## Cooling fan for CNC spindle motors

**Who needs it and why**
- Builders and repairers of CNC machines. The spindle motor heats up most at low speed, when a fan on its own shaft hardly blows.
- They need an exhaust fan with its own motor. It draws air through the spindle motor whenever the machine is on.

**Targets**
- Air: at least 250 m³/h against 170 Pa at 50 Hz.
- Size: no more than 180 mm across, and 95 mm from the mounting face to the foremost point.
- Mass: no more than 2.4 kg, as a thin cover carries it.
- Running current: no more than 0.3 A a phase.
- Life: 30,000 hours of continuous running, in any attitude.
- Balance: G6.3, so that the spindle does not pick up vibration.

**Fits into**
- Fan cover: four M4 screws on a 58 mm circle, reaching 8 mm in.
- The cover's fixed inlet ring: 126 mm bore, its rear edge 79 mm from the mounting face. The cover takes the air away all round, and guards the fan.
- Supply: 200 V three-phase, 50 and 60 Hz, switched by the machine.
- Terminal box: 330 mm of cable from the fan, with an earth lead.

**Environment and safety**
- Oil mist and coolant splashes; -20 to +50 °C.
- IP44 to IEC 60034-5; insulation class F.
- A blocked fan must protect itself.

**Volume and making**
- 20,000 a year.
- We make small motors and fans. Our plant and regular suppliers cover machining, sheet metal, casting, forging, plastics, rubber, powder metal, extrusion, wire work, winding, heat treatment and finishing.

The designer's answer:

## What the brief asks of the machine

A two-pole motor at 60 Hz cannot pass 3,600 rpm (377 rad/s), so that speed sets the wheel's loads. Starting torque, taken as 0.35 N m, sets the joints' loads. G6.3 allows 6.3 / 377 = 0.017 mm of offset, or 18 g mm on a rotor of 1.1 kg.

## 170 Pa inside 180 mm

Pressure follows tip speed squared. These options are sized at the brief's limits.

| Option | Result | Verdict |
|---|---|---|
| Four-pole motor | 1,500 rpm × 180 mm = 14 m/s; ½ρu² = 120 Pa | too weak |
| Axial fan, two poles | 26 m/s; about 0.3 × 403 = 121 Pa | too weak |
| Forward-curved wheel | needs a scroll, but the cover takes air all round | no room |
| Backward-curved wheel, two poles | works without a scroll | chosen |
| Motor behind the wheel | wheel 58 + stack 23 + coil ends 28 = 109 mm | over 95 mm |
| Inner-rotor motor in the wheel's eye | at 92 mm outside, the gap is about 46 mm across instead of 66; torque falls to (46/66)² = 0.49 | too weak |
| External-rotor motor in the eye | 84 mm high in all | chosen |

## A wheel that keeps the air's speed steady

The wheel is 162 mm across. Eleven blades run from radius 58 to 80 mm on one bend radius of 75 mm, and lean about 24° from the tangent at both ends. The shroud slopes at 34°. The passage is 46 mm high at radius 64 and 34.5 mm at radius 81, so its area (2πrh) stays within 6 %.

The shroud's lip is 123.6 mm outside. It runs 1.2 mm clear inside the cover's ring and overlaps it by 3 mm, which limits backflow.

All wheel sheet is 0.8 mm and the wheel weighs about 0.37 kg. In 1.5 mm it would add 0.32 kg and use up the whole margin under the mass limit.

Each blade weighs about 15 g at a mean radius of 67 mm, so it pulls outward with 0.015 × 0.067 × 377² = 143 N. Four folded tabs share this at 36 N each, or 9 MPa of mean shear in a neck of 3.8 × 1.0 mm. Spot welding would need a flange along each curved edge, which a single-radius bend cannot give. Tabs need only slots.

## Driving the wheel without screws

The back plate's collar presses onto the rotor, 0.1 mm tight on 90.8 mm over 15 mm, up to a 0.6 mm shoulder. If the rotor is 100 K hotter than at assembly, stainless outgrows the steel stack by 0.04 mm, so 0.06 mm of grip remains.

The bell's pure aluminium is soft and can lose its grip on a smooth bush when hot. The bush is therefore knurled above its groove. Its 24 flutes, 0.5 mm deep and 4 mm long, take the starting torque as 0.35 / 0.00775 = 45 N on 48 mm², or about 1 MPa.

The cage has 17 bars of 4 mm against 12 stator slots, two numbers with no common factor. The air gap is 0.3 mm. Each slot holds 400 wires of 0.25 mm. At 0.27 A that is 0.27 / 0.049 = 5.5 A/mm².

## Bearings inside the stator

Two 608 bearings sit in one steel tube, 32 mm apart between centres, with the rotor stack's middle between them. A spring of about 6.4 N/mm, squeezed by 6 mm, loads both with 39 N. That exceeds the rotor's 11 N, so no play opens in any attitude. At about 100 N equivalent load, life is (3,300/100)³ × 10⁶ / (3,600 × 60) = 166,000 hours. Grease will therefore set the limit.

The tube is thinned beside the front seat, and the rear seat lies between the two press fits, so neither fit squeezes a bearing.

## Splashes at a spinning joint

A rubbing seal would wear and drag. Instead, the flange's rim stands between the wheel's collar (0.85 mm clear) and the rotor's spigot (0.6 mm clear), so a 1 mm wire cannot enter there. Two 3 mm drains let out water that does. A snap-in cap closes the rear bearing.

## Shutting itself off

A bimetal switch lies on the rear coil end and forms the star point. It opens all three phases at 140 °C, below class F's 155 °C.

## Materials and processes at 20,000 a year

| Piece | Material | Process | What it asks |
|---|---|---|---|
| Flange | aluminium A380 | die-cast, then bored and tapped | draft, 2.5 mm wall (1.8 mm at the cord grip), pads to machine |
| Rotor bell with cage | pure rotor aluminium Al99.7 | die-cast through the stack, then turned | draft, gates in six dimples |
| Both stacks | electrical steel M400-50A | stamped, interlocked | one outline throughout |
| Bearing tube | steel S355 | turned from tube | reliefs at the shoulders |
| Rotor bush | steel 11SMnPb30 | turned, knurled | a groove and a knurl that key it in the casting, and a plain end that seals in the die |
| Shaft | stainless 420 | turned, hardened, ground | tapered lead-in |
| Back plate, shroud | stainless 304 | drawn, pierced | generous bends |
| Blades | stainless 304 | progressive die | one bend radius |
| Slot insulator | PA6-GF30 V0 | moulded onto the stack | tapered core pins |
| Winding and lead covers | PA6-GF30 V0 | moulded | thin even walls, draft |
| Rear cap | PA6 | moulded | slit fingers |
| Winding | enamelled copper | wound in place, varnished | open slot mouths |
| Slot wedges | aramid paper | die-cut | flat strip |
| Spring | spring steel | coiled | |
| Speed mark | polyester film | die-cut | |

I cast the bell and its cage in pure rotor aluminium, not in the flange's A380, because A380 conducts at about 23 % IACS and pure rotor aluminium at 58 %. In pure aluminium I estimate 8.3 % of slip, or 2,750 rpm. In A380 the slip would be about 8.3 % × 2.5 × 0.82 = 17 %, or 2,490 rpm.

At 250 m³/h the air leaves the blades at 4.1 m/s outward. It therefore lags their tips by 4.1 / tan 24° = 9.2 m/s, and by about 2.7 m/s more because eleven blades guide it loosely. The tips run at 23.0 m/s, so the air spins at 11.1 m/s and the blades put in 1.2 × 23.0 × 11.1 = 306 Pa. I expect a wheel without a scroll to keep 50 to 60 % of that as pressure, or 153 to 184 Pa. In A380 the blades would put in 1.2 × 20.9 × 9.3 = 233 Pa and keep 140 Pa at best, 30 Pa short of the target.

Bought parts: bearings, circlip, protector, cord grip, earth screw and washer, and silicone leads with their sleeves, ring terminal and cable tie.

## Order of assembly

1. Mould the insulator onto the stator stack and press in the tube.
2. Wind, wedge, connect protector and leads, fit both covers, then varnish and bake.
3. Fit the earth lead in the flange, press in the stator, and fit cord grip and bearings.
4. Cast the bell through the rotor stack and round the bush; turn it and press in the shaft.
5. Join blades, back plate and shroud by their 44 tabs and add the speed mark. Press the wheel on from the rear and balance.
6. Add the spring, pass the shaft through the bearings, and fit circlip and cap.

## Check against the brief

| Target | Verdict |
|---|---|
| 250 m³/h at 170 Pa | to be tested, and it may fall short: 153 to 184 Pa at that flow, by estimate. If it does, the wheel must grow within the 180 mm allowed |
| 180 mm across, 95 mm high | met: 162 and 84 mm |
| 2.4 kg | met: 2.1 kg |
| 0.3 A a phase | to be tested; designed for 0.27 A at 50 Hz. At 60 Hz the wheel takes up to 1.2³ = 1.7 times the power, so the current there must be worked out before release |
| 30,000 hours, any attitude | to be tested, for grease life |
| G6.3 | to be tested; balance pockets open in two planes 39.5 mm apart |
| M4 on 58 mm | met, with 8 mm of full thread |
| Inlet ring | met: 1.2 mm clear |
| 200 V, 50 and 60 Hz | to be tested |
| 330 mm of cable, with earth | met: about 380 mm |
| IP44, class F, -20 to +50 °C | to be tested; class F isn't shown, as PA6-GF30 is commonly rated below 155 °C for long use. The slot insulator and both covers need a grade proven in a class F system |
| Blocked fan | to be tested |
| 20,000 a year | met by the processes above |

Weak spots:
- The inner tabs' corners may see local peaks near 300 MPa, by estimate. Folding hardens them there, but an overspeed test must settle it.
- Swapping two leads reverses the wheel and spoils the flow, so the fitter must check direction.
- The wheel is folded and pressed together, so a damaged one means a new fan.
- The bell's soft aluminium may creep on its bush, so its hold must be tested hot, over many starts.

design.py (build123d, millimetres) builds the pieces and their assembly, and ends with product, the parts list, where each made piece names the folder of its shop programs. Its other words: bodies: what moves as one, the first standing still; joins: how the copies of a body hold; joints: a tree, each at 0 in the pose drawn; after: joints that move first; flexible: thin and springy; order: each copy with the way it comes from, and how far; show: about six seconds of the product at work; stands: false if it is held, hung or bolted down; mounted: what a wall, door or bench holds; set: formed after fitting; along: threaded on before the wire is fixed; part_of: the larger machine; in_place: wound, tied or threaded where it sits; yearly: how many are made in a year; spec: the ratings, loads, sizes and flows of such a product; harnesses: wires and cables with their ends, holds and runs, cut to length.

FILE: design.py
"""Spindle motor cooling fan: a backward-curved sheet wheel on a three-phase external-rotor motor."""
from math import acos, atan2, cos, degrees, radians, sin, tan

from build123d import *


# Heights above the mounting face
STACK_Z = 36.5  # underside of both stacks
PLATE_Z = 24  # air side of the back plate
TOP_Z = 84  # dome and shaft end
LIP_Z = 82

# Wheel
SHEET = 0.8
WHEEL_R, LIP_R, LIP_BEND = 81, 61, 6
SHROUD_SLOPE, OUTLET_H = 34, 34.5
COLLAR_H, COLLAR_BEND, COLLAR_GRIP = 22, 5, 0.1  # collar's height and press fit
BLADES, BLADE_START = 11, 7
BLADE_R, BLADE_OFFSET = 75, 32  # radius of the blade, and its centre's distance from the axis
BLADE_IN, BLADE_OUT = 58, 80  # leading and trailing edge, from the axis
NOSE_H, PEAK_H, PEAK_AT = 53, 58.5, 60.8  # clipped corner that stands in the inlet
PEAK_BEND, NOTCH_BEND = 1.2, 5
TAB_AT, TAB_W, TAB_L = (67, 74.8), 3.6, 3.4
SLOT_L, SLOT_W = 3.8, 1  # in the shroud; a tab swells to this size as it is struck flat
PLATE_SLOT_W = 1.6  # in the back plate, where a gap stays on the inner side
MARK_D, MARK_T, MARK_AT, MARK_ANGLE = 11, 0.1, 76, -98

# Rotor
ROTOR_R, RIM_R, STEP_R, DOME_R = 46, 45.7, 43.9, 36.9
RIM_H, STEP_H = 29.5, 1
DOME_BEND, DRAFT = 10, 2
DOME_WALL = 4
FINS, FIN_T, FIN_R, FIN_H, FIN_TOP, FIN_SLOPE = 12, 2.3, 43.7, 8.5, 16.5, 35
POCKETS, POCKET_D, POCKET_AT, POCKET_DEPTH = 24, 5.2, 39.9, 4.5
DIMPLES, DIMPLE_D, DIMPLE_FLOOR, DIMPLE_AT, DIMPLE_DEPTH = 6, 6.8, 3.2, 15, 1.7
BORE_R, STACK_H, AIR_GAP = 33, 23, 0.3
BARS, BAR_D, BAR_AT, SKEW = 17, 4, 35.8, 12  # squirrel cage
RING_R, RING_H, RING_STEP = 41.3, 10, 6.5  # rear end ring; its spigot runs 0.6 inside the flange's rim
RING_POCKET_D, RING_POCKET_AT, RING_POCKET_DEPTH = 4, 37.7, 6  # second plane of balance
WHEEL_SEAT_R, SEAT_LEAD = 45.4, (0.3, 1)  # on ring and stack, up to a shoulder that stops the collar
BORE_STOCK, RING_STOCK, RUN_OUT = 0.25, 0.3, 2.5  # turned off after casting; the bore runs on past the stack
BUSH_D, BUSH_H, BUSH_Z, BOSS_R = 16, 11, 71, 11.5
KEY_D, KEY_W = 14, 3  # groove that keys the bush in the casting
FLUTES, FLUTE_W = 24, 0.7  # knurl above the groove, 0.5 deep; the plain end below seals in the die

# Shaft and bearings
SHAFT_D, SHAFT_CHAMFER = 8, 0.3
SHAFT_Z, SHAFT_LEAD, SHAFT_GRIP = 20, (0.5, 2), 0.02  # rear end, its taper into the bearings, and the press fit in the bush
JOURNAL_D = SHAFT_D - 0.01  # g6, so that the spring can slide the inner rings
BEARING_D, BEARING_W, INNER_RING_D, BALL_D = 22, 7, 12.5, 4  # ISO 15, size 608, shielded, clearance C3
BEARING_Z, SEAT_D = (24, 56), BEARING_D - 0.01  # seats M7, clear of the tube's press fits
GROOVE_D, GROOVE_W, CLIP_T = 7.6, 0.9, 0.8  # DIN 471 for an 8 mm shaft
SPRING_D, SPRING_WIRE, SPRING_FREE, SPRING_COILS = 11.5, 1.2, 14, 3
TUBE_D, TUBE_GRIP, TUBE_COLLAR, TUBE_BORE = 26, 0.05, 28, 20
TUBE_Z, TUBE_H, TUBE_CHAMFER = 2, 62, 0.4
RELIEF_W, RELIEF_D = 1.5, 25.4  # at both sides of the collar
PILOT_D, PILOT_Z, ENTRY_D = 25.8, 52, 22.2  # free of the stack round the front seat; bore behind the rear seat
CAP_D, CAP_T, CAP_H, CAP_PLAY = 24, 1.2, 10, 0.1
FINGERS, SLIT_W = 8, 1.5
BEAD, BEAD_Z, SNAP_D, SNAP_W = 0.4, 7.5, 23.1, 2.5  # the cap's bead and its groove in the tube

# Stator
SLOTS, TOOTH_W, SLOT_IN, SLOT_OUT, MOUTH = 12, 4.6, 21.5, 31, 2.4
LINER, END_PLATE, GUARD_R, GUARD_T, GUARD_H = 1.05, 1.3, 14.3, 1.5, 16.5  # slot insulator
WEDGE_W, WEDGE_T, WEDGE_L = 6.4, 0.5, 29  # laps the mouth by 2 a side, and the stack by 3 an end
COIL_R, COIL_H, COIL_BEND = 29.2, 14, 3  # coil ends, with room for phase paper and lacing
COVER_R, COVER_T = 30.1, 1.2
TROUGH_R, TROUGH_H = 19, 4.5  # the lead cover's room for the protector and the leads' joints
SPLICES = ((21.5, -195), (24.5, -185), (27.5, -175))  # radius and angle of each lead's joint
LEAD_AT, WINDOW_W, WINDOW_ANGLE, WINDOW_ARC = 24.5, 7, -130, 25  # where the leads leave the trough
TIE_ANGLE, TIE_SLOT, TIE_BRIDGE = -78, (1.8, 3.6), 4  # a cable tie then holds them to the cover
TURNS, WIRE_D = 400, 0.25  # conductors in a slot
VOLTS, WATTS, AMPS, HERTZ = 200, 65, 0.27, 50
PROTECTOR, PROTECTOR_AT, TAIL_D, TAIL_L = (7, 12, 4), 23.5, 1.5, 6  # lies on the rear coil end

# Flange
FLANGE_R, FLANGE_H, FLANGE_WALL, PAD_H = 44.5, 28.8, 2.5, 1
DRAIN_D, DRAINS = 3, ((-35, 0), (0, -35))  # open drains, as IEC 60034-5 allows an IP44 motor
HUB_D, HUB_H, RIB_T, RIB_H = 33, 18, 2.4, 8
MOUNT_PCD, MOUNT_BOSS, MOUNT_H = 58, 9, 14.5  # four M4 for the fan cover
THREAD, TAP_DRILL, TAP_DEPTH, DRILL_DEPTH = 4, 3.3, 10, 11.8  # M4, with 8 of full thread
EARTH_AT, EARTH_H, LUG_T, WASHER_T = (0, 34), 8, 0.8, 0.9
OUTLET_ANGLE, OUTLET_Z, PANEL_X, PANEL_T, PANEL_H = 60, 9.5, 41.5, 1.8, 16.5  # flat for the cord grip
GRIP_HOLE, GRIP_FLATS, GRIP_HEAD, GRIP_TAIL, CORD_D = 10, 9, 5.6, 8.4, 5  # strain relief bushing

STATOR_R = BORE_R - AIR_GAP
BELL_H = TOP_Z - STACK_Z
SPRING_Z = BEARING_Z[1] + BEARING_W
COIL_Z = STACK_Z - END_PLATE - COIL_H
WEDGE_AT = SLOT_OUT - LINER - 0.1 - WEDGE_T
SHOULDER_H = PLATE_Z + COLLAR_H - STACK_Z
FLOOR_Z = PAD_H + FLANGE_WALL
MOUNTS = PolarLocations(MOUNT_PCD / 2, 4, 45)
UP = (Align.CENTER, Align.CENTER, Align.MIN)
DOWN = (Align.CENTER, Align.CENTER, Align.MAX)


def lean(height, angle=DRAFT):
    return height * tan(radians(angle))


def polar(r, angle, z=0):
    return (r * cos(radians(angle)), r * sin(radians(angle)), z)


def corner(sketch, x, y):
    return sketch.vertices().sort_by_distance((x, y, 0))[0]


def shroud_z(r):
    """Height of the shroud's air side over the back plate."""
    return OUTLET_H + lean(WHEEL_R - r, SHROUD_SLOPE)


def sweep_at(r, face=0):
    """Angle about the blade's own centre at which it crosses the wheel's radius r."""
    arm = BLADE_R + face
    return -degrees(acos((r**2 - BLADE_OFFSET**2 - arm**2) / (2 * BLADE_OFFSET * arm)))


BLADE_MID = (sweep_at(BLADE_IN) + sweep_at(BLADE_OUT)) / 2
BLADE_ARC = sweep_at(BLADE_OUT) - sweep_at(BLADE_IN)
BLADE_FRAME = Pos(BLADE_OFFSET, 0) * Rot(Z=BLADE_MID + 90)
BLADE_PLACES = [Rot(Z=BLADE_START + k * 360 / BLADES) * BLADE_FRAME for k in range(BLADES)]
TABS = [Rot(Z=sweep_at(r) - BLADE_MID) * Pos(0, -BLADE_R) for r in TAB_AT]


def tab_slots(width, fold):
    """Each tab bears on the edge of its slot that it is folded over: the inner (1) or the outer (-1)."""
    return [place * tab * Pos(Y=fold * (SHEET - width) / 2) for place in BLADE_PLACES for tab in TABS]


def on_shroud(r, angle):
    """The plane that touches the shroud's outer face."""
    return Rot(Z=angle) * Pos(r, 0, shroud_z(r)) * Rot(Y=SHROUD_SLOPE) * Pos(Z=SHEET)


def make_back_plate():
    bore = WHEEL_SEAT_R - COLLAR_GRIP / 2
    with BuildPart() as plate:
        with BuildSketch(Plane.XZ) as section:
            Polygon((WHEEL_R, -SHEET), (WHEEL_R, 0), (bore + SHEET, 0), (bore + SHEET, COLLAR_H), (bore, COLLAR_H), (bore, -SHEET), align=None)
            fillet(corner(section, bore + SHEET, 0), COLLAR_BEND)
            fillet(corner(section, bore, -SHEET), COLLAR_BEND + SHEET)
        revolve(axis=Axis.Z)
        with Locations(tab_slots(PLATE_SLOT_W, -1)):
            Box(SLOT_L, PLATE_SLOT_W, 4 * SHEET, mode=Mode.SUBTRACT)
    return plate.part


def make_shroud():
    height = LIP_Z - PLATE_Z
    rise = SHEET / cos(radians(SHROUD_SLOPE))
    knee = (LIP_R + SHEET, shroud_z(LIP_R + SHEET) + rise)
    with BuildPart() as shroud:
        with BuildSketch(Plane.XZ) as section:
            Polygon((WHEEL_R, OUTLET_H), (WHEEL_R, OUTLET_H + rise), knee, (LIP_R + SHEET, height), (LIP_R, height), (LIP_R, shroud_z(LIP_R)), align=None)
            fillet(corner(section, *knee), LIP_BEND)
            fillet(corner(section, LIP_R, shroud_z(LIP_R)), LIP_BEND + SHEET)
        revolve(axis=Axis.Z)
        with Locations(tab_slots(SLOT_W, 1)):
            Box(SLOT_L, SLOT_W, height, align=UP, mode=Mode.SUBTRACT)
    return shroud.part


def along_chord(r, face=SHEET / 2):
    return (BLADE_R + face) * sin(radians(sweep_at(r, face) - BLADE_MID))


def make_vane():
    """The blade without its tabs, about its own centre of curvature; its edge follows the shroud."""
    throat, middle = LIP_R - 0.1, (LIP_R + WHEEL_R) / 2
    nose, peak = (along_chord(BLADE_IN, 0) - 1, NOSE_H - 0.8), (along_chord(PEAK_AT), PEAK_H)
    edge = [(along_chord(r), shroud_z(r)) for r in (throat, middle, WHEEL_R)]
    with BuildPart() as vane:
        with BuildSketch():
            with BuildLine():
                CenterArc((0, 0), BLADE_R + SHEET / 2, -90 - BLADE_ARC / 2, BLADE_ARC)
                Polyline(polar(BLADE_R + SHEET / 2, -90 - BLADE_ARC / 2), (0, 0), polar(BLADE_R + SHEET / 2, -90 + BLADE_ARC / 2))
            make_face()
            Circle(BLADE_R - SHEET / 2, mode=Mode.SUBTRACT)
        extrude(amount=PEAK_H)
        with BuildSketch(Plane.XZ) as side:
            with BuildLine():
                Polyline(edge[2], (edge[2][0], 0), (nose[0], 0), nose, peak, edge[0])
                ThreePointArc(*edge)
            make_face()
            fillet(corner(side, *peak), PEAK_BEND)
            fillet(corner(side, *edge[0]), NOTCH_BEND)
        extrude(amount=2 * BLADE_R, mode=Mode.INTERSECT)
    return vane.part


def make_folded_tab(tab, seat, neck):
    """A tab whose neck is as thick as the shroud's slot is wide, and which is folded over its slot's edge, flat on the seat."""
    face, back = Plane(tab.inverse() * seat), SHEET / 2 - SLOT_W
    with BuildPart() as folded:
        with BuildSketch(Plane.XY.offset(face.origin.Z)):
            SlotOverall(2 * TAB_L - SHEET, SLOT_L, rotation=90)
            with Locations((0, back)):
                Rectangle(2 * SLOT_L, TAB_L, align=(Align.CENTER, Align.MAX), mode=Mode.SUBTRACT)
        extrude(amount=TAB_L + SHEET, both=True)
        split(bisect_by=face.offset(SHEET), keep=Keep.BOTTOM)
        split(bisect_by=face.offset(-neck), keep=Keep.TOP)
        fillet(folded.faces().sort_by(Axis(face.location))[-1].edges().sort_by(Axis.Y)[0], SHEET)
        with BuildPart(mode=Mode.SUBTRACT):
            with Locations((0, SHEET / 2)):
                Box(2 * SLOT_L, TAB_L, 4 * PEAK_H, align=(Align.CENTER, Align.MIN, Align.CENTER))
            split(bisect_by=face, keep=Keep.BOTTOM)
    return tab * folded.part


def make_blade():
    with BuildPart() as blade:
        add(make_vane())
        for tab, r in zip(TABS, TAB_AT):
            spot = (BLADE_FRAME * tab).position
            add(make_folded_tab(tab, BLADE_FRAME.inverse() * on_shroud(r, degrees(atan2(spot.Y, spot.X))), 2 * SHEET))
            add(make_folded_tab(tab * Rot(Z=180), tab * Pos(Z=-SHEET) * Rot(X=180), 1.25 * SHEET))  # outward, under the back plate
    return blade.part


def make_speed_mark():
    """Self-adhesive dot that the balancing machine's eye reads."""
    with BuildPart() as mark:
        Cylinder(MARK_D / 2, MARK_T, align=UP)
    return mark.part


def make_cage_bars():
    with BuildSketch() as bar:
        with Locations((BAR_AT, 0)):
            Circle(BAR_D / 2)
    skewed = Solid.extrude_linear_with_rotation(bar.face(), (0, 0, 0), (0, 0, STACK_H), SKEW)
    return [Rot(Z=k * 360 / BARS) * skewed for k in range(BARS)]


def make_rotor_cuts():
    """What the lathe takes off the cast rotor in one chucking: spigot, wheel seat and bore."""
    step = (WHEEL_SEAT_R - SEAT_LEAD[0], -RING_STEP), (WHEEL_SEAT_R, SEAT_LEAD[1] - RING_STEP)
    with BuildPart() as cuts:
        with BuildSketch(Plane.XZ):
            Polygon((ROTOR_R + 1, -RING_H), (ROTOR_R + 1, SHOULDER_H), (WHEEL_SEAT_R, SHOULDER_H), *step[::-1], (RING_R, -RING_STEP), (RING_R, -RING_H), align=None)
        revolve(axis=Axis.Z)
        Cylinder(BORE_R, STACK_H + RUN_OUT, align=UP)
    return cuts.part


def make_rotor_laminations():
    bars = make_cage_bars()
    with BuildPart() as stack:
        Cylinder(ROTOR_R, STACK_H, align=UP)
        Hole(BORE_R - BORE_STOCK)
        add(bars, mode=Mode.SUBTRACT)
    return stack.part


def make_rotor_stack():
    with BuildPart() as stack:
        add(make_rotor_laminations())
        add(make_rotor_cuts(), mode=Mode.SUBTRACT)
    return stack.part


def make_rotor_bush():
    with BuildPart() as bush:
        Cylinder(BUSH_D / 2, BUSH_H, align=UP)
        with BuildSketch(Plane.XZ):
            with Locations((KEY_D / 2, BUSH_H / 2)):
                Rectangle(BUSH_D, KEY_W, align=(Align.MIN, Align.CENTER))
        revolve(axis=Axis.Z, mode=Mode.SUBTRACT)
        Hole(SHAFT_D / 2)
        chamfer(bush.faces().sort_by(Axis.Z)[0].edges().sort_by(SortBy.RADIUS)[0], SHAFT_CHAMFER)
        with BuildSketch(Plane.XY.offset(BUSH_H / 2)):
            with PolarLocations(BUSH_D / 2, FLUTES):
                Rectangle(FLUTE_W, FLUTE_W, rotation=45)
        extrude(amount=BUSH_H / 2, mode=Mode.SUBTRACT)
    return bush.part


def make_fin():
    root = DOME_R - DOME_BEND + 2
    with BuildPart() as fin:
        with BuildSketch(Plane.XY.offset(RIM_H)):
            with Locations((root, 0)):
                RectangleRounded(FIN_R - root, FIN_T, 0.8, align=(Align.MIN, Align.CENTER))
        extrude(amount=FIN_TOP, taper=1.5)
        with BuildSketch(Plane.XZ) as side:
            tip = (FIN_R, RIM_H + FIN_H)
            Polygon((root, RIM_H), (FIN_R, RIM_H), tip, (root, tip[1] + lean(FIN_R - root, FIN_SLOPE)), align=None)
            fillet(corner(side, *tip), 2.5)
        extrude(amount=FIN_T, both=True, mode=Mode.INTERSECT)
    return fin.part


def make_dimple():
    ledge = (DIMPLE_FLOOR / 2, 0.4 - DIMPLE_DEPTH)
    with BuildPart() as dimple:
        with BuildSketch(Plane.XZ):
            with BuildLine():
                Polyline((DIMPLE_D / 2, 0), (0, 0), (0, -DIMPLE_DEPTH), (DIMPLE_FLOOR / 2 - 0.1, -DIMPLE_DEPTH), ledge)
                RadiusArc(ledge, (DIMPLE_D / 2, 0), -2.5)
            make_face()
        revolve(axis=Axis.Z)
    return dimple.part


def make_rotor_casting():
    fin, dimple, bars, bush = make_fin(), make_dimple(), make_cage_bars(), make_rotor_bush()
    step, ceiling, boss = RIM_H - STEP_H, BELL_H - DOME_WALL, BUSH_Z - STACK_Z + 1.5
    core, spigot, seat, ledge = BORE_R - BORE_STOCK, RING_R + RING_STOCK, WHEEL_SEAT_R + RING_STOCK, -RING_STEP - RING_STOCK
    shoulder, haunch = (DOME_R - lean(BELL_H - RIM_H), BELL_H), (core - lean(ceiling - STACK_H), ceiling)
    with BuildPart() as bell:
        with BuildSketch(Plane.XZ) as outside:
            Polygon((0, STACK_H), (RIM_R, STACK_H), (RIM_R - lean(step - STACK_H), step), (STEP_R + 0.2, step), (STEP_R, RIM_H), (DOME_R, RIM_H), shoulder, (0, BELL_H), align=None)
            fillet(corner(outside, *shoulder), DOME_BEND)
            fillet(corner(outside, RIM_R, step), 0.5)
        revolve(axis=Axis.Z)
        with PolarLocations(0, FINS, 15):
            add(fin)
        with BuildSketch(Plane.XZ) as inside:
            Polygon((0, STACK_H), (core, STACK_H), haunch, (BOSS_R + lean(ceiling - boss), ceiling), (BOSS_R, boss), (0, boss), align=None)
            fillet(corner(inside, *haunch), DOME_BEND - DOME_WALL)
            fillet(corner(inside, BOSS_R, ceiling), 1.5)
        revolve(axis=Axis.Z, mode=Mode.SUBTRACT)
        with BuildSketch(Plane.XZ) as ring:  # rear end ring
            foot = (BORE_R + 0.3 + lean(RING_H, 3), -RING_H)
            Polygon((BORE_R + 0.3, 0), foot, (spigot, -RING_H), (spigot + lean(RING_H + ledge), ledge), (seat, ledge), (seat + lean(-ledge), 0), align=None)
            fillet(corner(ring, *foot), 0.5)
        revolve(axis=Axis.Z)
        with Locations((0, 0, -RING_H)), PolarLocations(RING_POCKET_AT, BARS, 180 / BARS):  # between the bars
            Cone(RING_POCKET_D / 2, RING_POCKET_D / 2 - lean(RING_POCKET_DEPTH, 4), RING_POCKET_DEPTH, align=UP, mode=Mode.SUBTRACT)
        add(bars)
        with Locations((0, 0, RIM_H)), PolarLocations(POCKET_AT, POCKETS, 7.5):  # take the balance weights
            Cone(POCKET_D / 2 - lean(POCKET_DEPTH, 5), POCKET_D / 2, POCKET_DEPTH, align=DOWN, mode=Mode.SUBTRACT)
        with Locations((0, 0, BELL_H)), PolarLocations(DIMPLE_AT, DIMPLES, 45):
            add(dimple, mode=Mode.SUBTRACT)
        with Locations((0, 0, BUSH_Z - STACK_Z)):
            add(bush, mode=Mode.SUBTRACT)
        Hole(SHAFT_D / 2 + 0.1)
    return bell.part


def make_rotor_bell():
    with BuildPart() as bell:
        add(make_rotor_casting())
        add(make_rotor_cuts(), mode=Mode.SUBTRACT)
    return bell.part


def make_shaft():
    length, groove = TOP_Z - SHAFT_Z, BEARING_Z[0] - SHAFT_Z
    with BuildPart() as shaft:
        Cone(JOURNAL_D / 2 - SHAFT_LEAD[0], JOURNAL_D / 2, SHAFT_LEAD[1], align=UP)
        extrude(shaft.faces().sort_by(Axis.Z)[-1], amount=length - SHAFT_LEAD[1])
        with Locations((0, 0, length)):
            Cylinder((SHAFT_D + SHAFT_GRIP) / 2, TOP_Z - BUSH_Z, align=DOWN)
        chamfer(shaft.edges().filter_by(GeomType.CIRCLE).sort_by(Axis.Z)[-1], SHAFT_CHAMFER)
        with BuildSketch(Plane.XZ):
            with Locations((GROOVE_D / 2, groove - CLIP_T)):
                Rectangle(SHAFT_D, GROOVE_W, align=Align.MIN)
        revolve(axis=Axis.Z, mode=Mode.SUBTRACT)
    return shaft.part


def make_preload_spring():
    with BuildPart() as spring:
        Cylinder(SPRING_D / 2, BUSH_Z - SPRING_Z, align=UP)
        Hole(SPRING_D / 2 - SPRING_WIRE)
    return spring.part


def make_bearing_tube():
    with BuildPart() as tube:
        Cylinder(PILOT_D / 2, TUBE_H, align=UP)
        Cylinder((TUBE_D + TUBE_GRIP) / 2, PILOT_Z - TUBE_Z, align=UP)  # knurled near both shoulders
        with Locations((0, 0, (HUB_H + STACK_Z) / 2 - TUBE_Z)):
            Cylinder(TUBE_COLLAR / 2, STACK_Z - HUB_H + 2 * RELIEF_W, mode=Mode.SUBTRACT)
            Cylinder(RELIEF_D / 2, STACK_Z - HUB_H + 2 * RELIEF_W)
            Cylinder(TUBE_COLLAR / 2, STACK_Z - HUB_H)
        Hole(TUBE_BORE / 2)
        Cylinder(SEAT_D / 2, BEARING_Z[0] + BEARING_W - TUBE_Z, align=UP, mode=Mode.SUBTRACT)
        Cylinder(ENTRY_D / 2, BEARING_Z[0] - TUBE_Z, align=UP, mode=Mode.SUBTRACT)
        with Locations((0, 0, BEAD_Z)):
            Cylinder(SNAP_D / 2, SNAP_W, align=UP, mode=Mode.SUBTRACT)
        with Locations((0, 0, BEARING_Z[1] - TUBE_Z)):
            Cylinder(SEAT_D / 2, TUBE_H, align=UP, mode=Mode.SUBTRACT)
        rims = tube.edges().filter_by(GeomType.CIRCLE).group_by(Axis.Z)
        chamfer(rims[0] + rims[-1], TUBE_CHAMFER)
    return tube.part


def make_rear_cap(slit=True):
    """Pushed in by thumb; the bead's back slopes, so that a screwdriver pries it off."""
    r = (ENTRY_D - CAP_PLAY) / 2
    bead = [(r, BEAD_Z), (r + BEAD, BEAD_Z + BEAD), (r + BEAD, BEAD_Z + 1), (r - 0.15, CAP_H)]
    with BuildPart() as cap:
        with BuildSketch(Plane.XZ) as section:
            Polygon((0, -CAP_T), (CAP_D / 2, -CAP_T), (CAP_D / 2, 0), (r, 0), *bead, (r - CAP_T, CAP_H), (r - CAP_T - lean(CAP_H, 0.75), 0), (0, 0), align=None)
            fillet(corner(section, r - CAP_T, 0), CAP_T / 2)
            fillet(corner(section, r, 0), TUBE_CHAMFER)
        revolve(axis=Axis.Z)
        if slit:
            with BuildSketch(Plane.XY.offset(CAP_T)):
                with PolarLocations(r, FINGERS, 180 / FINGERS):
                    Rectangle(4 * CAP_T, SLIT_W)
            extrude(amount=CAP_H, taper=-1, mode=Mode.SUBTRACT)
    return cap.part


def stator_slot(inset=0):
    """One slot between two parallel teeth, less an even margin."""
    half = 180 / SLOTS
    wide = lambda x: lean(x, half) - (TOOTH_W / 2 + inset) / cos(radians(half))
    x0, x1 = SLOT_IN + inset, SLOT_OUT - inset
    with BuildSketch(mode=Mode.PRIVATE) as slot:
        Polygon((x0, -wide(x0)), (x1, -wide(x1)), (x1, wide(x1)), (x0, wide(x0)), align=None)
        fillet(slot.vertices(), 2 - inset)
    return slot.sketch


def make_stator_stack(stock=0):
    with BuildPart() as stack:
        with BuildSketch():
            Circle(STATOR_R + stock)
            Circle(TUBE_D / 2 - stock, mode=Mode.SUBTRACT)
            with PolarLocations(0, SLOTS, 180 / SLOTS):
                add(stator_slot(), mode=Mode.SUBTRACT)
            with PolarLocations(STATOR_R, SLOTS, 180 / SLOTS):
                Rectangle(6, MOUTH, mode=Mode.SUBTRACT)
        extrude(amount=STACK_H)
    return stack.part


def make_slot_room():
    """What a slot's liner leaves open in the upper half of the stack: the room for the wire, and the mouth."""
    with BuildPart() as room:
        top = Plane.XY.offset(STACK_H + END_PLATE)
        extrude(top * stator_slot(LINER), amount=-STACK_H / 2 - END_PLATE, taper=0.5)
        with BuildSketch(top):
            with Locations((STATOR_R, 0)):
                Rectangle(8, MOUTH)
        extrude(amount=-STACK_H / 2 - END_PLATE, taper=0.5)
    return room.part


def make_slot_insulator():
    """Moulded onto the stack in one piece: two end plates with guards round the tube, and a liner through every slot."""
    room = make_slot_room()
    with BuildPart() as liner:
        extrude(Pos(Z=STACK_H / 2) * stator_slot(), amount=STACK_H / 2)
    with BuildPart() as insulator:
        with BuildSketch(Plane.XZ) as section:
            plate, rim, draft = STACK_H + END_PLATE, STATOR_R - 0.7, lean(GUARD_H, 0.75)
            Polygon((GUARD_R, STACK_H), (rim, STACK_H), (rim, plate), (GUARD_R + GUARD_T, plate), (GUARD_R + GUARD_T - draft, plate + GUARD_H), (GUARD_R + draft, plate + GUARD_H), align=None)
            fillet(corner(section, GUARD_R + GUARD_T, plate), END_PLATE / 2)
        revolve(axis=Axis.Z)
        with PolarLocations(0, SLOTS, 180 / SLOTS):
            add(liner.part)
            add(room, mode=Mode.SUBTRACT)
        mirror(about=Plane.XY.offset(STACK_H / 2))
    return insulator.part


def make_slot_wedge():
    """Shuts a slot behind its liner's lips; the covers' skirts close over its ends."""
    with BuildPart() as wedge:
        with BuildSketch():
            RectangleRounded(WEDGE_L, WEDGE_W, 1)
        extrude(amount=WEDGE_T)
    return wedge.part


def make_thermal_protector():
    """Bimetal switch in an insulating cap. It is the star point: its three sleeved tails take the inner ends of the phases."""
    level, reach = -PROTECTOR[2] / 2, PROTECTOR[1] / 2 + TAIL_L
    with BuildPart() as tail:
        with BuildLine(Plane.YZ):
            FilletPolyline((0, level), (reach, level), (reach, 0), radius=TAIL_D)
        with BuildSketch(Plane.XZ):
            with Locations((0, level)):
                Circle(TAIL_D / 2)
        sweep()
    with BuildPart() as protector:
        with BuildSketch():
            RectangleRounded(*PROTECTOR[:2], 1.5)
        extrude(amount=-PROTECTOR[2])
        with GridLocations(TAIL_D + 0.3, 0, 3, 1):
            add(tail.part)
    return protector.part


def make_winding():
    """Three phases in twelve slots, with both coil ends."""
    with BuildPart() as winding:
        with BuildSketch(Plane.XZ) as end:
            with Locations((GUARD_R + GUARD_T, 0)):
                Rectangle(COIL_R - GUARD_R - GUARD_T, COIL_H, align=Align.MIN)
            fillet(corner(end, COIL_R, 0), COIL_BEND)
            fillet(corner(end, GUARD_R, COIL_H), END_PLATE)
        revolve(axis=Axis.Z)
        mirror(about=Plane.XY.offset(STACK_Z + STACK_H / 2 - COIL_Z))
        with BuildSketch(Plane.XY.offset(COIL_H)):
            with PolarLocations(0, SLOTS, 180 / SLOTS):
                add(stator_slot(LINER + 0.1))
            RegularPolygon(WEDGE_AT, SLOTS, major_radius=False, mode=Mode.INTERSECT)
        extrude(amount=STACK_H + 2 * END_PLATE)
    return winding.part


def make_winding_cover():
    """It centres on the guard, and its skirt stands on the end plate."""
    with BuildPart() as cover:
        with BuildSketch(Plane.XZ) as section:
            eye, flare = GUARD_R + GUARD_T, lean(COIL_H, 1)
            Polygon((eye, -COVER_T), (COVER_R + COVER_T, -COVER_T), (COVER_R + COVER_T + flare, COIL_H), (COVER_R + flare, COIL_H), (COVER_R, 0), (eye, 0), align=None)
            fillet(corner(section, COVER_R + COVER_T, -COVER_T), COIL_BEND + COVER_T)
            fillet(corner(section, COVER_R, 0), COIL_BEND)
        revolve(axis=Axis.Z)
    return cover.part


def make_lead_cover():
    """The rear winding cover: its trough shuts in the protector and the leads' joints."""
    eye, flare, floor, slant = GUARD_R + GUARD_T, lean(COIL_H + TROUGH_H, 1), -TROUGH_H - COVER_T, lean(TROUGH_H)
    outside = [(eye, -COVER_T), (TROUGH_R - COVER_T, -COVER_T), (TROUGH_R - COVER_T + slant, floor), (COVER_R + COVER_T, floor), (COVER_R + COVER_T + flare, COIL_H)]
    inside = [(COVER_R + flare, COIL_H), (COVER_R, -TROUGH_H), (TROUGH_R + slant, -TROUGH_H), (TROUGH_R, 0), (eye, 0)]
    with BuildPart() as cover:
        with BuildSketch(Plane.XZ) as section:
            Polygon(*outside, *inside, align=None)
            fillet([corner(section, *p) for p in (outside[1], inside[1], inside[2])], COVER_T / 2)
            fillet([corner(section, *p) for p in (outside[2], outside[3], inside[3])], 1.5 * COVER_T)
        revolve(axis=Axis.Z)
        with BuildSketch(Plane.XY.offset(floor)):
            SlotArc(CenterArc((0, 0), LEAD_AT, WINDOW_ANGLE, WINDOW_ARC, mode=Mode.PRIVATE), WINDOW_W)
            with PolarLocations(LEAD_AT, 1, TIE_ANGLE), GridLocations(TIE_BRIDGE + TIE_SLOT[0], 0, 2, 1):
                RectangleRounded(*TIE_SLOT, 0.5)
        extrude(amount=COVER_T, mode=Mode.SUBTRACT)
    return cover.part


def grip_hole():
    with BuildSketch(Plane.YZ.offset(PANEL_X - PANEL_T - 0.5), mode=Mode.PRIVATE) as hole:
        with Locations((0, OUTLET_Z)):
            Circle(GRIP_HOLE / 2)
            Rectangle(GRIP_HOLE, GRIP_FLATS, mode=Mode.INTERSECT)
    return hole.sketch


def flange_dish(inset=0):
    """The dish's outside, or with an inset its inside; one side is flattened for the cord grip."""
    floor, rim, flat = PAD_H + inset, FLANGE_R - inset, PANEL_X - inset * PANEL_T / FLANGE_WALL
    with BuildPart(mode=Mode.PRIVATE) as dish:
        with Locations((0, 0, floor)):
            Cone(rim - lean(FLANGE_H - floor), rim, FLANGE_H - floor, align=UP)
        fillet(dish.edges().sort_by(Axis.Z)[0], FLANGE_WALL + 1 - inset)
        with BuildSketch(Plane.XZ):
            slant = lambda z: (flat + lean(z - OUTLET_Z, 1), z)
            Polygon(slant(0), (FLANGE_R, 0), (FLANGE_R, PANEL_H + inset), slant(PANEL_H + inset), align=None)
        extrude(amount=FLANGE_R, both=True, mode=Mode.SUBTRACT)
    return dish.part


def make_flange_casting(stock=0):
    with BuildPart() as flange:
        add(flange_dish())
        add(flange_dish(FLANGE_WALL), mode=Mode.SUBTRACT)
        with BuildSketch(Plane.XY.offset(FLOOR_Z)):
            Circle(HUB_D / 2 + lean(HUB_H - FLOOR_Z))
        extrude(amount=HUB_H - FLOOR_Z, taper=DRAFT)
        with Locations((0, 0, FLOOR_Z)):
            with MOUNTS:
                Cone(MOUNT_BOSS / 2, MOUNT_BOSS / 2 - lean(MOUNT_H - FLOOR_Z), MOUNT_H - FLOOR_Z, align=UP)
            with Locations(EARTH_AT):
                Cone(MOUNT_BOSS / 2 + lean(EARTH_H - FLOOR_Z), MOUNT_BOSS / 2, EARTH_H - FLOOR_Z, align=UP)
        with BuildSketch(Plane.XY.offset(FLOOR_Z)):
            with PolarLocations(HUB_D / 2 - 1, 4, 45):
                Rectangle((MOUNT_PCD - HUB_D) / 2, RIB_T, align=(Align.MIN, Align.CENTER))
        extrude(amount=RIB_H - FLOOR_Z, taper=2 * DRAFT)
        floor = flange.faces().filter_by(Plane.XY).filter_by_position(Axis.Z, FLOOR_Z - 0.1, FLOOR_Z + 0.1)[0]
        fillet(floor.inner_wires().edges(), 1)
        with BuildSketch(Plane.XY.offset(PAD_H)):
            Circle(HUB_D / 2)
            with MOUNTS:
                Circle(MOUNT_BOSS / 2 + 0.5)
        extrude(amount=-PAD_H - stock, taper=10)
        extrude(grip_hole(), amount=FLANGE_WALL + 1, mode=Mode.SUBTRACT)
        with Locations((0, 0, PAD_H)), Locations(*DRAINS):
            Cone(DRAIN_D / 2, DRAIN_D / 2 + lean(FLANGE_WALL, 6), FLANGE_WALL, align=UP, mode=Mode.SUBTRACT)
        with Locations((0, 0, HUB_H)):
            Cone(TUBE_D / 2 - 0.8, TUBE_D / 2 - 0.3, HUB_H + stock, align=DOWN, mode=Mode.SUBTRACT)
    return flange.part


def make_flange():
    with BuildPart() as flange:
        add(make_flange_casting())
        Hole(TUBE_D / 2)
        with MOUNTS:
            Cylinder(THREAD / 2, TAP_DEPTH, align=UP, mode=Mode.SUBTRACT)
            Cylinder(TAP_DRILL / 2, DRILL_DEPTH, align=UP, mode=Mode.SUBTRACT)
        with Locations(EARTH_AT):
            Hole(THREAD / 2)
    return flange.part


def make_bearing_outer_ring():
    """With its shields and the row of balls."""
    with BuildPart() as ring:
        Cylinder(BEARING_D / 2, BEARING_W, align=UP)
        chamfer(ring.edges().filter_by(GeomType.CIRCLE), 0.3)
        Hole(INNER_RING_D / 2 + 0.25)
        with Locations((0, 0, 0), (0, 0, BEARING_W)):
            Cylinder(BEARING_D / 2 - 1.5, 0.6, mode=Mode.SUBTRACT)
        with Locations((0, 0, BEARING_W / 2)):
            Torus((BEARING_D + SHAFT_D) / 4, BALL_D / 2)
    return ring.part


def make_bearing_inner_ring():
    with BuildPart() as ring:
        Cylinder(INNER_RING_D / 2, BEARING_W, align=UP)
        Hole(SHAFT_D / 2)
        with Locations((0, 0, BEARING_W / 2)):
            Torus((BEARING_D + SHAFT_D) / 4, BALL_D / 2 + 0.03, mode=Mode.SUBTRACT)
    return ring.part


def make_circlip():
    with BuildPart() as clip:
        with BuildSketch():
            with Locations((0, 0.3)):
                Circle(GROOVE_D / 2 + 1.2)
            with Locations((0, -4.6)):
                RectangleRounded(6.6, 3.8, 1)
            Circle(GROOVE_D / 2, mode=Mode.SUBTRACT)
            Rectangle(1.8, 2 * SHAFT_D, align=(Align.CENTER, Align.MAX), mode=Mode.SUBTRACT)
            with Locations((-2.1, -5.3), (2.1, -5.3)):
                Circle(0.6, mode=Mode.SUBTRACT)
        extrude(amount=CLIP_T)
    return clip.part


def make_cord_grip():
    with BuildPart() as grip:
        Cylinder(GRIP_HOLE / 2 - 0.1, PANEL_T + 0.3, align=DOWN)
        with Locations((0, 0, -GRIP_TAIL)):  # snaps behind the wall
            Cone(GRIP_HOLE / 2 - 0.9, GRIP_HOLE / 2 + 0.5, GRIP_TAIL - PANEL_T - 0.3, align=UP)
        Box(2 * GRIP_HOLE, GRIP_FLATS - 0.2, 2 * GRIP_TAIL, mode=Mode.INTERSECT)
        with BuildSketch():
            Circle(6.5)
            Rectangle(13, 11.4, mode=Mode.INTERSECT)
        extrude(amount=GRIP_HEAD)
        fillet(grip.faces().sort_by(Axis.Z)[-1].edges(), 0.8)
        Hole(CORD_D / 2)
        Box(2 * GRIP_HOLE, 0.3, GRIP_TAIL, align=DOWN, mode=Mode.SUBTRACT)  # split between its halves
    return grip.part


def make_earth_screw():
    with BuildPart() as screw:
        Cylinder(THREAD, 3.1, align=UP)
        fillet(screw.edges().sort_by(Axis.Z)[-1], 1.7)
        with Locations((0, 0, 3.1)), PolarLocations(0, 2, angular_range=180):
            Box(4.4, 1, 2, align=DOWN, mode=Mode.SUBTRACT)
        Cylinder(THREAD / 2, 8, align=DOWN)
    return screw.part


def make_lock_washer():
    with BuildPart() as washer:
        Cylinder(3.8, WASHER_T, align=UP)
        Hole(THREAD / 2 + 0.1)
        Box(THREAD, 0.3, WASHER_T, align=(Align.MIN, Align.CENTER, Align.MIN), mode=Mode.SUBTRACT)
    return washer.part

OUTLET = Rot(Z=OUTLET_ANGLE)
OVER = Pos(Z=2 * STACK_Z + STACK_H) * Rot(X=180)  # at the stack's other end
WHEEL = Pos(Z=PLATE_Z)

if __name__ == "__main__":
    wedge, blade = make_slot_wedge(), make_blade()
    outer_ring, inner_ring = make_bearing_outer_ring(), make_bearing_inner_ring()
    assembly = Compound(children=[
        OUTLET * make_flange(),  # Flange-1
        Pos(Z=TUBE_Z) * make_bearing_tube(),  # Bearing tube-1
        OUTLET * Pos(Z=STACK_Z) * make_stator_stack(),  # Stator stack-1
        OUTLET * Pos(Z=STACK_Z) * make_slot_insulator(),  # Slot insulator-1
        OUTLET * Pos(Z=COIL_Z) * make_winding(),  # Winding-1
        *[OUTLET * slot * Pos(Z=STACK_Z + STACK_H / 2) * Rot(Y=90) * wedge for slot in PolarLocations(WEDGE_AT, SLOTS, 180 / SLOTS)],  # Slot wedge
        OUTLET * Pos(PROTECTOR_AT, 0, COIL_Z) * make_thermal_protector(),  # Thermal protector-1
        OUTLET * Pos(Z=COIL_Z) * make_lead_cover(),  # Lead cover-1
        OUTLET * OVER * Pos(Z=COIL_Z) * make_winding_cover(),  # Winding cover-1
        OUTLET * Pos(PANEL_X, 0, OUTLET_Z) * Rot(Y=91) * Rot(Z=90) * make_cord_grip(),  # Cord grip-1
        OUTLET * Pos(*EARTH_AT, EARTH_H + LUG_T) * make_lock_washer(),  # Lock washer-1
        OUTLET * Pos(*EARTH_AT, EARTH_H + LUG_T + WASHER_T) * make_earth_screw(),  # Earth screw-1
        *[Pos(Z=z) * outer_ring for z in BEARING_Z],  # Bearing outer ring
        *[Pos(Z=z) * inner_ring for z in BEARING_Z],  # Bearing inner ring
        Pos(Z=TUBE_Z) * make_rear_cap(),  # Rear cap-1
        Pos(Z=STACK_Z) * make_rotor_stack(),  # Rotor stack-1
        Pos(Z=BUSH_Z) * make_rotor_bush(),  # Rotor bush-1
        Pos(Z=STACK_Z) * make_rotor_bell(),  # Rotor bell-1
        Pos(Z=SHAFT_Z) * make_shaft(),  # Shaft-1
        Pos(Z=SPRING_Z) * make_preload_spring(),  # Preload spring-1
        Pos(Z=BEARING_Z[0] - CLIP_T) * make_circlip(),  # Circlip-1
        WHEEL * make_back_plate(),  # Back plate-1
        *[WHEEL * place * blade for place in BLADE_PLACES],  # Blade
        WHEEL * make_shroud(),  # Shroud-1
        WHEEL * on_shroud(MARK_AT, MARK_ANGLE) * make_speed_mark(),  # Speed mark-1
    ])


def in_flange(x, y, z):
    return tuple((OUTLET * Pos(x, y, z)).position)


def on_coil(r, angle, below):
    """A place under the rear coil end, and the way round it toward the outlet."""
    return {"at": polar(r, OUTLET_ANGLE + angle, COIL_Z - below), "along": polar(1, OUTLET_ANGLE + angle + 90)}


def way(a, b):
    return tuple((Vector(b) - Vector(a)).normalized())


def smooth(points, n):
    curve = Spline(points)
    return [tuple(curve @ (k / n)) for k in range(1, n)]


SLEEVE_START = polar(PANEL_X - GRIP_TAIL + 2, OUTLET_ANGLE, OUTLET_Z)  # the grip closes on the sleeve
SLEEVE = [polar(*p) for p in [(70, 60, 9), (93, 67, 10), (112, 82, 12), (128, 100, 14), (135, 110, 16), (137, 120, 19), (133, 130, 23), (124, 143, 29), (115, 155, 37), (106, 166, 45), (102, 172, 50)]]
TAILS = {
    "U": [polar(*p) for p in [(92, 188, 58), (83, 202, 65), (76, 217, 72), (66, 230, 82), (58, 245, 87)]],
    "V": [polar(*p) for p in [(89, 190, 59), (78, 209, 69), (71, 221, 76), (65, 229, 81)]],
    "W": [polar(*p) for p in [(96, 187, 58), (85, 198, 65), (76, 208, 73), (67, 220, 81), (61, 235, 86)]],
    "PE": [polar(*p) for p in [(94, 180, 58), (84, 192, 68), (77, 207, 74), (77, 220, 74), (77, 231, 72), (77, 241, 70)]],
}
PHASES = {"U": "red", "V": "black", "W": "blue"}
splices = {net: on_coil(*place, below=1.3) for net, place in zip(PHASES, SPLICES)}
blades = [f"Blade-{k + 1}" for k in range(BLADES)]
wedges = [f"Slot wedge-{k + 1}" for k in range(SLOTS)]

product = {
    "name": "Spindle motor cooling fan",
    "yearly": 20000,
    "pieces": {
        "Flange": {"folder": "flange", "material": "aluminium A380", "finish": "aluminium"},
        "Bearing tube": {"folder": "bearing_tube", "material": "structural steel S355", "finish": "zinc steel"},
        "Stator stack": {"folder": "stator_stack", "material": "electrical steel M400-50A", "finish": "steel"},
        "Slot insulator": {"folder": "slot_insulator", "material": "PA6-GF30 V0", "finish": "white plastic"},
        "Winding": {"folder": "winding", "material": "copper winding", "finish": "copper"},
        "Slot wedge": {"folder": "slot_wedge", "material": "aramid paper", "finish": "cream plastic"},
        "Lead cover": {"folder": "lead_cover", "material": "PA6-GF30 V0", "finish": "white plastic"},
        "Winding cover": {"folder": "winding_cover", "material": "PA6-GF30 V0", "finish": "white plastic"},
        "Rear cap": {"folder": "rear_cap", "material": "PA6", "finish": "black plastic"},
        "Rotor stack": {"folder": "rotor_stack", "material": "electrical steel M400-50A", "finish": "steel"},
        "Rotor bush": {"folder": "rotor_bush", "material": "free-cutting steel 11SMnPb30", "finish": "steel"},
        "Rotor bell": {"folder": "rotor_bell", "material": "aluminium Al99.7", "finish": "aluminium"},
        "Shaft": {"folder": "shaft", "material": "stainless steel 420", "finish": "stainless steel"},
        "Preload spring": {"folder": "preload_spring", "material": "spring steel", "finish": "steel"},
        "Back plate": {"folder": "back_plate", "material": "stainless steel 304", "finish": "polished stainless steel"},
        "Blade": {"folder": "blade", "material": "stainless steel 304", "finish": "polished stainless steel", "set": True},
        "Shroud": {"folder": "shroud", "material": "stainless steel 304", "finish": "polished stainless steel"},
        "Speed mark": {"folder": "speed_mark", "material": "polyester film", "finish": "black plastic"},
        "Bearing outer ring": {"bought": "BEARING 608"},
        "Bearing inner ring": {"bought": "BEARING 608"},
        "Circlip": {"bought": "shaft circlip DIN 471 8 x 0.8, groove 7.6 x 0.9", "material": "spring steel", "finish": "blackened spring steel", "grams": 0.24, "flexible": True},
        "Cord grip": {"bought": "strain relief bushing, hole 10 x 9, round cord 5", "material": "pa6", "finish": "black plastic", "grams": 0.95},
        "Earth screw": {"bought": "ISO7045 M4x8"},
        "Lock washer": {"bought": "spring lock washer M4, DIN 127 B, 4.1 x 7.6 x 0.9", "material": "zinc steel", "finish": "zinc steel", "grams": 0.19},
        "Thermal protector": {"bought": "three-phase star-point thermal protector 140 C, 250 V 2.5 A, in an insulating cap, with sleeved tails", "material": "steel", "finish": "white plastic", "grams": 1.5},
    },
    "bodies": {
        "stator": ["Flange-1"],
        "rotor": ["Rotor bell-1", "Rotor stack-1", "Rotor bush-1", "Shaft-1", "Preload spring-1", "Circlip-1", "Bearing inner ring-1", "Bearing inner ring-2", "Back plate-1", "Shroud-1", "Speed mark-1", *blades],
    },
    "joins": [
        ["Bearing tube-1", "Flange-1", "press"],
        ["Stator stack-1", "Bearing tube-1", "press"],
        ["Rear cap-1", "Bearing tube-1", "snap"],
        ["Cord grip-1", "Flange-1", "snap"],
        ["Thermal protector-1", "Winding-1", "solder"],
        *[[f"Bearing outer ring-{k}", "Bearing tube-1", "press"] for k in (1, 2)],  # a light fit; the spring holds them on their shoulders
        ["Slot insulator-1", "Stator stack-1", "overmould"],
        *[[piece, "Winding-1", "glue"] for piece in ("Slot insulator-1", "Lead cover-1", "Winding cover-1", *wedges)],  # the varnish bonds the wound stator
        ["Rotor bell-1", "Rotor stack-1", "overmould"],
        ["Rotor bell-1", "Rotor bush-1", "overmould"],
        ["Shaft-1", "Rotor bush-1", "press"],
        ["Circlip-1", "Shaft-1", "snap"],
        *[["Back plate-1", seat, "press"] for seat in ("Rotor stack-1", "Rotor bell-1")],  # the collar's bore is sized on a mandrel after its last draw
        *[[blade, disc, "stake"] for blade in blades for disc in ("Back plate-1", "Shroud-1")],
        ["Speed mark-1", "Shroud-1", "glue"],
    ],
    "joints": [{"name": "spin", "type": "hinge", "on": "stator", "moves": "rotor", "at": [0, 0, STACK_Z], "axis": [0, 0, -1]}],
    "harnesses": [{
        "name": "Supply leads",
        "after": "Thermal protector-1",  # joined, sleeved and laced before the covers go on and the stator is varnished
        "ends": {
            **{f"coil {net}": {"on": "Winding-1", "by": "solder", "at": splice["at"], "out": splice["along"]} for net, splice in splices.items()},
            "earth": {"on": "Earth screw-1", "by": "ring M4", "at": in_flange(*EARTH_AT, EARTH_H), "out": polar(1, OUTLET_ANGLE), "row": [0, 0, 1], "after": "Earth screw-1"},
            **{net: {"by": "open", "at": tail[-1], "out": way(tail[-1], tail[-2])} for net, tail in TAILS.items()},
        },
        "holds": {
            "tie": {"tie": "Lead cover-1", **on_coil(LEAD_AT, TIE_ANGLE, TROUGH_H + COVER_T + 1.8), "after": "Lead cover-1"},
            "grip": {"by": "Cord grip-1", "at": SLEEVE_START, "along": polar(1, OUTLET_ANGLE), "after": "Cord grip-1"},
            "fork": {"at": SLEEVE[-1], "along": way(*SLEEVE[-2:])},
        },
        "runs": [
            *[{"via": [f"coil {net}", length, on_coil(r, -140, 2.2)["at"], "tie"], "cover": "white sleeve"} for net, (r, _), length in zip(PHASES, SPLICES, (47, 47, 46))],  # glass-silicone, over each joint
            ["tie", 43, on_coil(21, -45, 8.5)["at"], "grip"],
            ["earth", 50, in_flange(22, 30, 12), in_flange(27, 12, 14), "grip"],
            {"via": ["grip", 0, *smooth([SLEEVE_START, polar(PANEL_X + GRIP_HEAD, OUTLET_ANGLE, OUTLET_Z), *SLEEVE], 40)[1:], "fork"], "cover": "shrink", "dressed": True},
            *[{"via": ["fork", 0, *smooth([SLEEVE[-1], *tail], 14), net], "dressed": True} for net, tail in TAILS.items()],
        ],
        "wires": [
            *[[net, f"{net}.1", f"coil {net}.1", f"AWG22 silicone {colour}", AMPS] for net, colour in PHASES.items()],
            ["PE", "PE.1", "earth.1", "0.75 mm2 silicone green-yellow"],
        ],
    }],
    "order": [
        {"group": "wound stator", "steps": [
            {"put": ["Stator stack-1"]},
            {"put": ["Slot insulator-1"], "from": [0, 0, 1], "travel": 45},  # it is moulded in place, through the slots
            {"put": ["Bearing tube-1"], "from": [0, 0, -1], "travel": 50},
            {"put": ["Winding-1"], "in_place": "wound"},
            {"put": wedges, "from": [0, 0, 1], "travel": 45},
            {"put": ["Thermal protector-1"], "from": [0, 0, -1], "travel": 25},
            {"put": ["Lead cover-1"], "from": [0, 0, -1], "travel": 40},
            {"put": ["Winding cover-1"], "from": [0, 0, 1], "travel": 20},
        ]},
        {"put": ["Flange-1"]},
        {"put": ["Lock washer-1"], "from": [0, 0, 1], "travel": 30},
        {"put": ["Earth screw-1"], "from": [0, 0, 1], "travel": 30},
        {"put": ["@wound stator"], "from": [0, 0, 1], "travel": 30},  # pressed in by the tube's end
        {"put": ["Cord grip-1"], "from": polar(1, OUTLET_ANGLE), "travel": 15},
        {"put": ["Bearing outer ring-1", "Bearing inner ring-1"], "from": [0, 0, -1], "travel": 30},
        {"put": ["Bearing outer ring-2", "Bearing inner ring-2"], "from": [0, 0, 1], "travel": 20},
        {"group": "rotor and wheel", "steps": [
            {"put": ["Rotor stack-1", "Rotor bush-1"]},
            {"put": ["Rotor bell-1"], "from": [0, 0, 1], "travel": 60},  # it is cast in place, through the stack and round the bush
            {"put": ["Shaft-1"], "from": [0, 0, -1], "travel": 65},
            {"group": "wheel", "steps": [
                {"put": ["Back plate-1"]},
                {"put": blades, "from": [0, 0, 1], "travel": 20},
                {"put": ["Shroud-1"], "from": [0, 0, 1], "travel": 30},
                {"put": ["Speed mark-1"], "from": [0, 0, 1], "travel": 25},
            ]},
            {"put": ["@wheel"], "from": [0, 0, -1], "travel": 65},  # from the rear, up to the shoulder
            {"put": ["Preload spring-1"], "from": [0, 0, -1], "travel": 55},  # the rotor lies on its dome, and the shaft guides the spring
        ]},
        {"put": ["@rotor and wheel"], "from": [0, 0, 1], "travel": 70},
        {"put": ["Circlip-1"], "from": [0, 0, -1], "travel": 25},
        {"put": ["Rear cap-1"], "from": [0, 0, -1], "travel": 15},
    ],
    "show": [{"move": {"spin": 180}, "seconds": 2}, {"move": {"spin": 1440}, "seconds": 4, "steady": True}],
    "part_of": "CNC spindle motor",
    "stands": False,
    "mounted": ["Flange-1"],
    "spec": {
        "volts": VOLTS, "watts": WATTS, "ip": 44, "size": [2 * WHEEL_R, 2 * WHEEL_R, TOP_Z], "grams": 2100,
        "mates": [["Flange-1", f"PCD {MOUNT_PCD}"], ["Flange-1", "M4"]],
        "loads": [{"joint": "spin", "newton_metres": 0.35}],
        "flows": [{"of": "air", "bar": 0.003, "in": [0, -50, LIP_Z - 3], "out": polar(WHEEL_R - 2, 20, PLATE_Z + OUTLET_H / 2), "bore": 12}],  # the pressure with the outlet shut
    },
}
